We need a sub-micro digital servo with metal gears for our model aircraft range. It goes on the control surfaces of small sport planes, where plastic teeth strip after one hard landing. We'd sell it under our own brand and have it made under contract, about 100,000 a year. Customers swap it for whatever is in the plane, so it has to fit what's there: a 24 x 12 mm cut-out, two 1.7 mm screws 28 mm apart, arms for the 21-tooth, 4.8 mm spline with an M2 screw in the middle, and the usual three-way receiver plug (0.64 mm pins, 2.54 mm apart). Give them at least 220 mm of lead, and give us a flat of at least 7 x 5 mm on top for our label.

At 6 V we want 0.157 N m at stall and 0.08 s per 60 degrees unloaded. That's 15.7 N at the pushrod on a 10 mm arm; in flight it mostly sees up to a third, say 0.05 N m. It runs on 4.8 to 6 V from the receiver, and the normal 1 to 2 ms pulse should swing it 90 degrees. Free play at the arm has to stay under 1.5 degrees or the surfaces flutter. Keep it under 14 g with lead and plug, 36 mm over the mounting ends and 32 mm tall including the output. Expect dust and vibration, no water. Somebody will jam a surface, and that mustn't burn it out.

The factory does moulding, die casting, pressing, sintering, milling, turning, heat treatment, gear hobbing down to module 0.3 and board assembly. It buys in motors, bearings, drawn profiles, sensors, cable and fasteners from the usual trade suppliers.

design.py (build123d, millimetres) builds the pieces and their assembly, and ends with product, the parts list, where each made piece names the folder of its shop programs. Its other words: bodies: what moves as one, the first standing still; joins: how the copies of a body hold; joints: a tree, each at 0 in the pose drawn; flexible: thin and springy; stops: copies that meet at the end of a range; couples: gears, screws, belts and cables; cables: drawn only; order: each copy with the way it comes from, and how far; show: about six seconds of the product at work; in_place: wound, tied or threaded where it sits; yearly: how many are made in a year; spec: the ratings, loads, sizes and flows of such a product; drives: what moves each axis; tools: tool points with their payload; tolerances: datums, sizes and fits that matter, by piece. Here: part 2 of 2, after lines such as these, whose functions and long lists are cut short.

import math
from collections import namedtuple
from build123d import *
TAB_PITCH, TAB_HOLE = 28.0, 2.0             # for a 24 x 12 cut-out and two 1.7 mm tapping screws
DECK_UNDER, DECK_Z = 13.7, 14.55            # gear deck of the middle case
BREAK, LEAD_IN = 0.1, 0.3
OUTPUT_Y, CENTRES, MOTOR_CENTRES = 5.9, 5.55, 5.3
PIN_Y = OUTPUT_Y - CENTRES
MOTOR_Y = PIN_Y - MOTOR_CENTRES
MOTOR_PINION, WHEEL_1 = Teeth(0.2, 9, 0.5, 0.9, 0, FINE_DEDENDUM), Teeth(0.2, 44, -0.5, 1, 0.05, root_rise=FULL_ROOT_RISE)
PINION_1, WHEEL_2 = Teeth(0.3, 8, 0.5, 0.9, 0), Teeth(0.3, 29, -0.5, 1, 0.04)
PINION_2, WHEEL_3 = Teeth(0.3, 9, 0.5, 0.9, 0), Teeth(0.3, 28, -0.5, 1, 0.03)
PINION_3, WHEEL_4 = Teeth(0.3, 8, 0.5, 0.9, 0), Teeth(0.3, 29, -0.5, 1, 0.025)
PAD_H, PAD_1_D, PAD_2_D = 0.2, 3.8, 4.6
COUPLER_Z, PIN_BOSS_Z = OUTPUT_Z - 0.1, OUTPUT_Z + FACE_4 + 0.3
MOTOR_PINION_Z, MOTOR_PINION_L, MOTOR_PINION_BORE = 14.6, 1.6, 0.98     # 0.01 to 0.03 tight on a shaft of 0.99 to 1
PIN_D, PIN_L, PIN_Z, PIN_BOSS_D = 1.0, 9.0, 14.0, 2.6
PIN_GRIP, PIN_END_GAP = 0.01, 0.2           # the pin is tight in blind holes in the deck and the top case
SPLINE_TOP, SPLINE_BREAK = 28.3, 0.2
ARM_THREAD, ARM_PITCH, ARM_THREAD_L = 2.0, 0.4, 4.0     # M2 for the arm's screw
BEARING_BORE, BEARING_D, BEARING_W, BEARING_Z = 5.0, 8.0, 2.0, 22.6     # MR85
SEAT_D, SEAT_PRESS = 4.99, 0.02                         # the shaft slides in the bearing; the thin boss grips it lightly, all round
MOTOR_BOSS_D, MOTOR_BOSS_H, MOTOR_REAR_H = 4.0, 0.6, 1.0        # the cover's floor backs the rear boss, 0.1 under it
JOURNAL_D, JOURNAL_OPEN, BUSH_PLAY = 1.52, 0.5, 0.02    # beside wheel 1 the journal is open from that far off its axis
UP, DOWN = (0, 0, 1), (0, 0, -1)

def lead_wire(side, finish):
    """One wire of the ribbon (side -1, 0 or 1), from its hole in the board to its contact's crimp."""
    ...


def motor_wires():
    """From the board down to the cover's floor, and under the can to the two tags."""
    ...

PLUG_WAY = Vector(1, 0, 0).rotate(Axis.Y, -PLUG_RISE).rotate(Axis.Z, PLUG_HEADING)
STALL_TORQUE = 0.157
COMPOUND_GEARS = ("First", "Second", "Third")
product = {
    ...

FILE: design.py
    "couples": [
        {"follows": "gear 3", "drive": "output", "ratio": -WHEEL_4.count / PINION_3.count, "between": ["Third pinion-1", "Output gear-1"]},
        {"follows": "gear 2", "drive": "gear 3", "ratio": -WHEEL_3.count / PINION_2.count, "between": ["Second pinion-1", "Third gear-1"]},
        {"follows": "gear 1", "drive": "gear 2", "ratio": -WHEEL_2.count / PINION_1.count, "between": ["First pinion-1", "Second gear-1"]},
        {"follows": "rotor", "drive": "gear 1", "ratio": -WHEEL_1.count / MOTOR_PINION.count, "between": ["Motor pinion-1", "First gear-1"]},
    ],
    "drives": [{"joint": "output", "by": ["Motor can-1", "Motor rotor-1"], "rated": 0.05, "peak": STALL_TORQUE, "speed": 750, "brake": False}],
    # The payload is the rated torque on a 10 mm arm; no arm is fitted, so it stands on the spline's end
    "tools": [{"on": "Output shaft-1", "at": [0, OUTPUT_Y, SPLINE_TOP], "payload_kg": 0.5}],
    # Supply: 4.8 to 6 V from the receiver, on the red and brown wires (28 AWG) to J1; 0.85 A stalled, under 6 mA at rest.
    # Motor rail: that supply, through the bridge Q1 to Q4 (1.7 A; interlocked, with a brake state) to J2 and the two motor wires.
    # Logic rail: 3.3 V, 50 mA, from the regulator U2, for the controller U1, which switches the bridge, and for the potentiometer.
    # Command: a pulse of 1 to 2 ms on the orange wire, through R1 to U1. Position: the potentiometer's wiper, soldered in the board, to U1.
    # U1 takes its program, which is no part of this design, through three test pads. To spare the winding in a stall, that program
    # must fall back to a third of full duty when the wiper has stood still for 2 s under drive. It coasts 10 us between two states of the bridge.
    # There is no holding brake, fan or stop button: cutting the supply stops the drive.
    # The lead is one ribbon, 260 long, drawn as its three wires
    "cables": [lead_wire(-1, "#5c3326 plastic"), lead_wire(0, "#cf2f24 plastic"), lead_wire(1, "#f7953d plastic"), *motor_wires()],
    # Teeth and shafts are greased. The coupler's pocket is bored to size once the wheel is pressed on, and the stop pin's hole is drilled
    # through wheel and shaft together. An anvil backs the sensor while the output is pushed on its greased shaft, before the board is
    # soldered in; the neutral is trimmed in the program at the final test.
    "order": [
        {"put": ["Middle case-1"]},
        {"put": ["Gear pin-1"], "from": UP, "travel": 8},
        {"group": "motor", "steps": [{"put": ["Motor can-1", "Motor rotor-1"]}, {"put": ["Motor pinion-1"], "from": UP, "travel": 4}]},
        {"put": ["@motor"], "from": DOWN, "travel": 18},
        {"put": ["Potentiometer body-1", "Potentiometer shaft-1"], "from": DOWN, "travel": 23},
        *(step for name in COMPOUND_GEARS for step in (
            {"group": name, "steps": [{"put": [f"{name} gear-1"]}, {"put": [f"{name} pinion-1"], "from": UP, "travel": 3}]},
            {"put": [f"@{name}"], "from": UP, "travel": 10})),
        {"group": "output", "steps": [{"put": ["Output gear-1"]}, {"put": ["Output shaft-1"], "from": DOWN, "travel": 11},
                                      {"put": ["Stop pin-1"], "from": (0, 1, 0), "travel": 5}, {"put": ["Sensor coupler-1"], "from": DOWN, "travel": 7}]},
        {"put": ["@output"], "from": UP, "travel": 8},
        {"group": "top", "steps": [{"put": ["Top case-1"]}, {"put": ["Bearing inner ring-1", "Bearing outer ring-1"], "from": DOWN, "travel": 11}]},
        {"put": ["@top"], "from": UP, "travel": 15},
        {"put": ["Control board-1"], "from": DOWN, "travel": 10},
        {"put": ["Bottom cover-1"], "from": DOWN, "travel": 8},
        {"put": [f"Case screw-{n}" for n in (1, 2, 3, 4)], "from": DOWN, "travel": 20},
        {"put": ["Label-1"], "from": UP, "travel": 5},
        # The lead comes with its plug crimped on and is soldered in with the board; the plug is only laid in its place here
        {"put": ["Plug housing-1", "Plug contact-1", "Plug contact-2", "Plug contact-3"], "from": list(PLUG_WAY), "travel": 15},
        {"put": ["Twist tie-1"], "in_place": "tied"},
    ],
    "show": [{"move": {"output": 45}, "seconds": 1}, {"move": {"output": -45}, "seconds": 1.5}, {"move": {"output": 90}, "seconds": 1.5},
             {"move": {"output": -90}, "seconds": 1.5}, {"move": {"output": 0}, "seconds": 1}],
    # The core pins that set the gears' centres and fits are left steel-safe, and brought to these bands after the first shots
    "tolerances": {
        "Middle case": {"datums": [[0, PIN_Y + PIN_D, DECK_Z + PAD_H], [0, OUTPUT_Y, DECK_Z]],
                        "features": [{"at": [0, OUTPUT_Y, DECK_Z], "d": JOURNAL_D, "size": [0, 0.02]},
                                     {"at": [0, PIN_Y, DECK_Z], "d": PIN_D - PIN_GRIP, "size": [-0.01, 0.01], "position": 0.04},
                                     {"at": [0, MOTOR_Y, DECK_Z - LEAD_IN], "d": MOTOR_BOSS_D + BUSH_PLAY, "position": 0.05}]},
        "Top case": {"datums": [[0, PIN_Y + PIN_D, PIN_BOSS_Z], [0, OUTPUT_Y, BEARING_Z + BEARING_W / 2]],
                     "features": [{"at": [0, PIN_Y, PIN_BOSS_Z + PIN_D], "d": PIN_D - PIN_GRIP, "size": [-0.01, 0.01], "position": 0.04},
                                  {"at": [0, OUTPUT_Y, BEARING_Z + BEARING_W / 2], "d": BEARING_D - SEAT_PRESS, "size": [-0.04, 0.05]}]},
        "Motor pinion": {"features": [{"at": [0, 0, MOTOR_PINION_L / 2], "d": MOTOR_PINION_BORE, "size": [-0.01, 0]}]},
        "together": [["Output gear", "Output shaft"]],
    },
    "spec": {"grams": 12.9, "volts": 6, "watts": 5.1, "size": [None, None, SPLINE_TOP],
             "mates": [["Output shaft-1", f"M{ARM_THREAD:g}"], ["Top case-1", f"holes {TAB_PITCH:g}"]],
             # Stall torque, and the pushrod's force from it on a 10 mm arm
             "loads": [{"joint": "output", "newton_metres": STALL_TORQUE},
                       {"on": "Output shaft-1", "newtons": STALL_TORQUE / 0.01, "way": [1, 0, 0], "at": [0, OUTPUT_Y, SPLINE_TOP]}]},
}
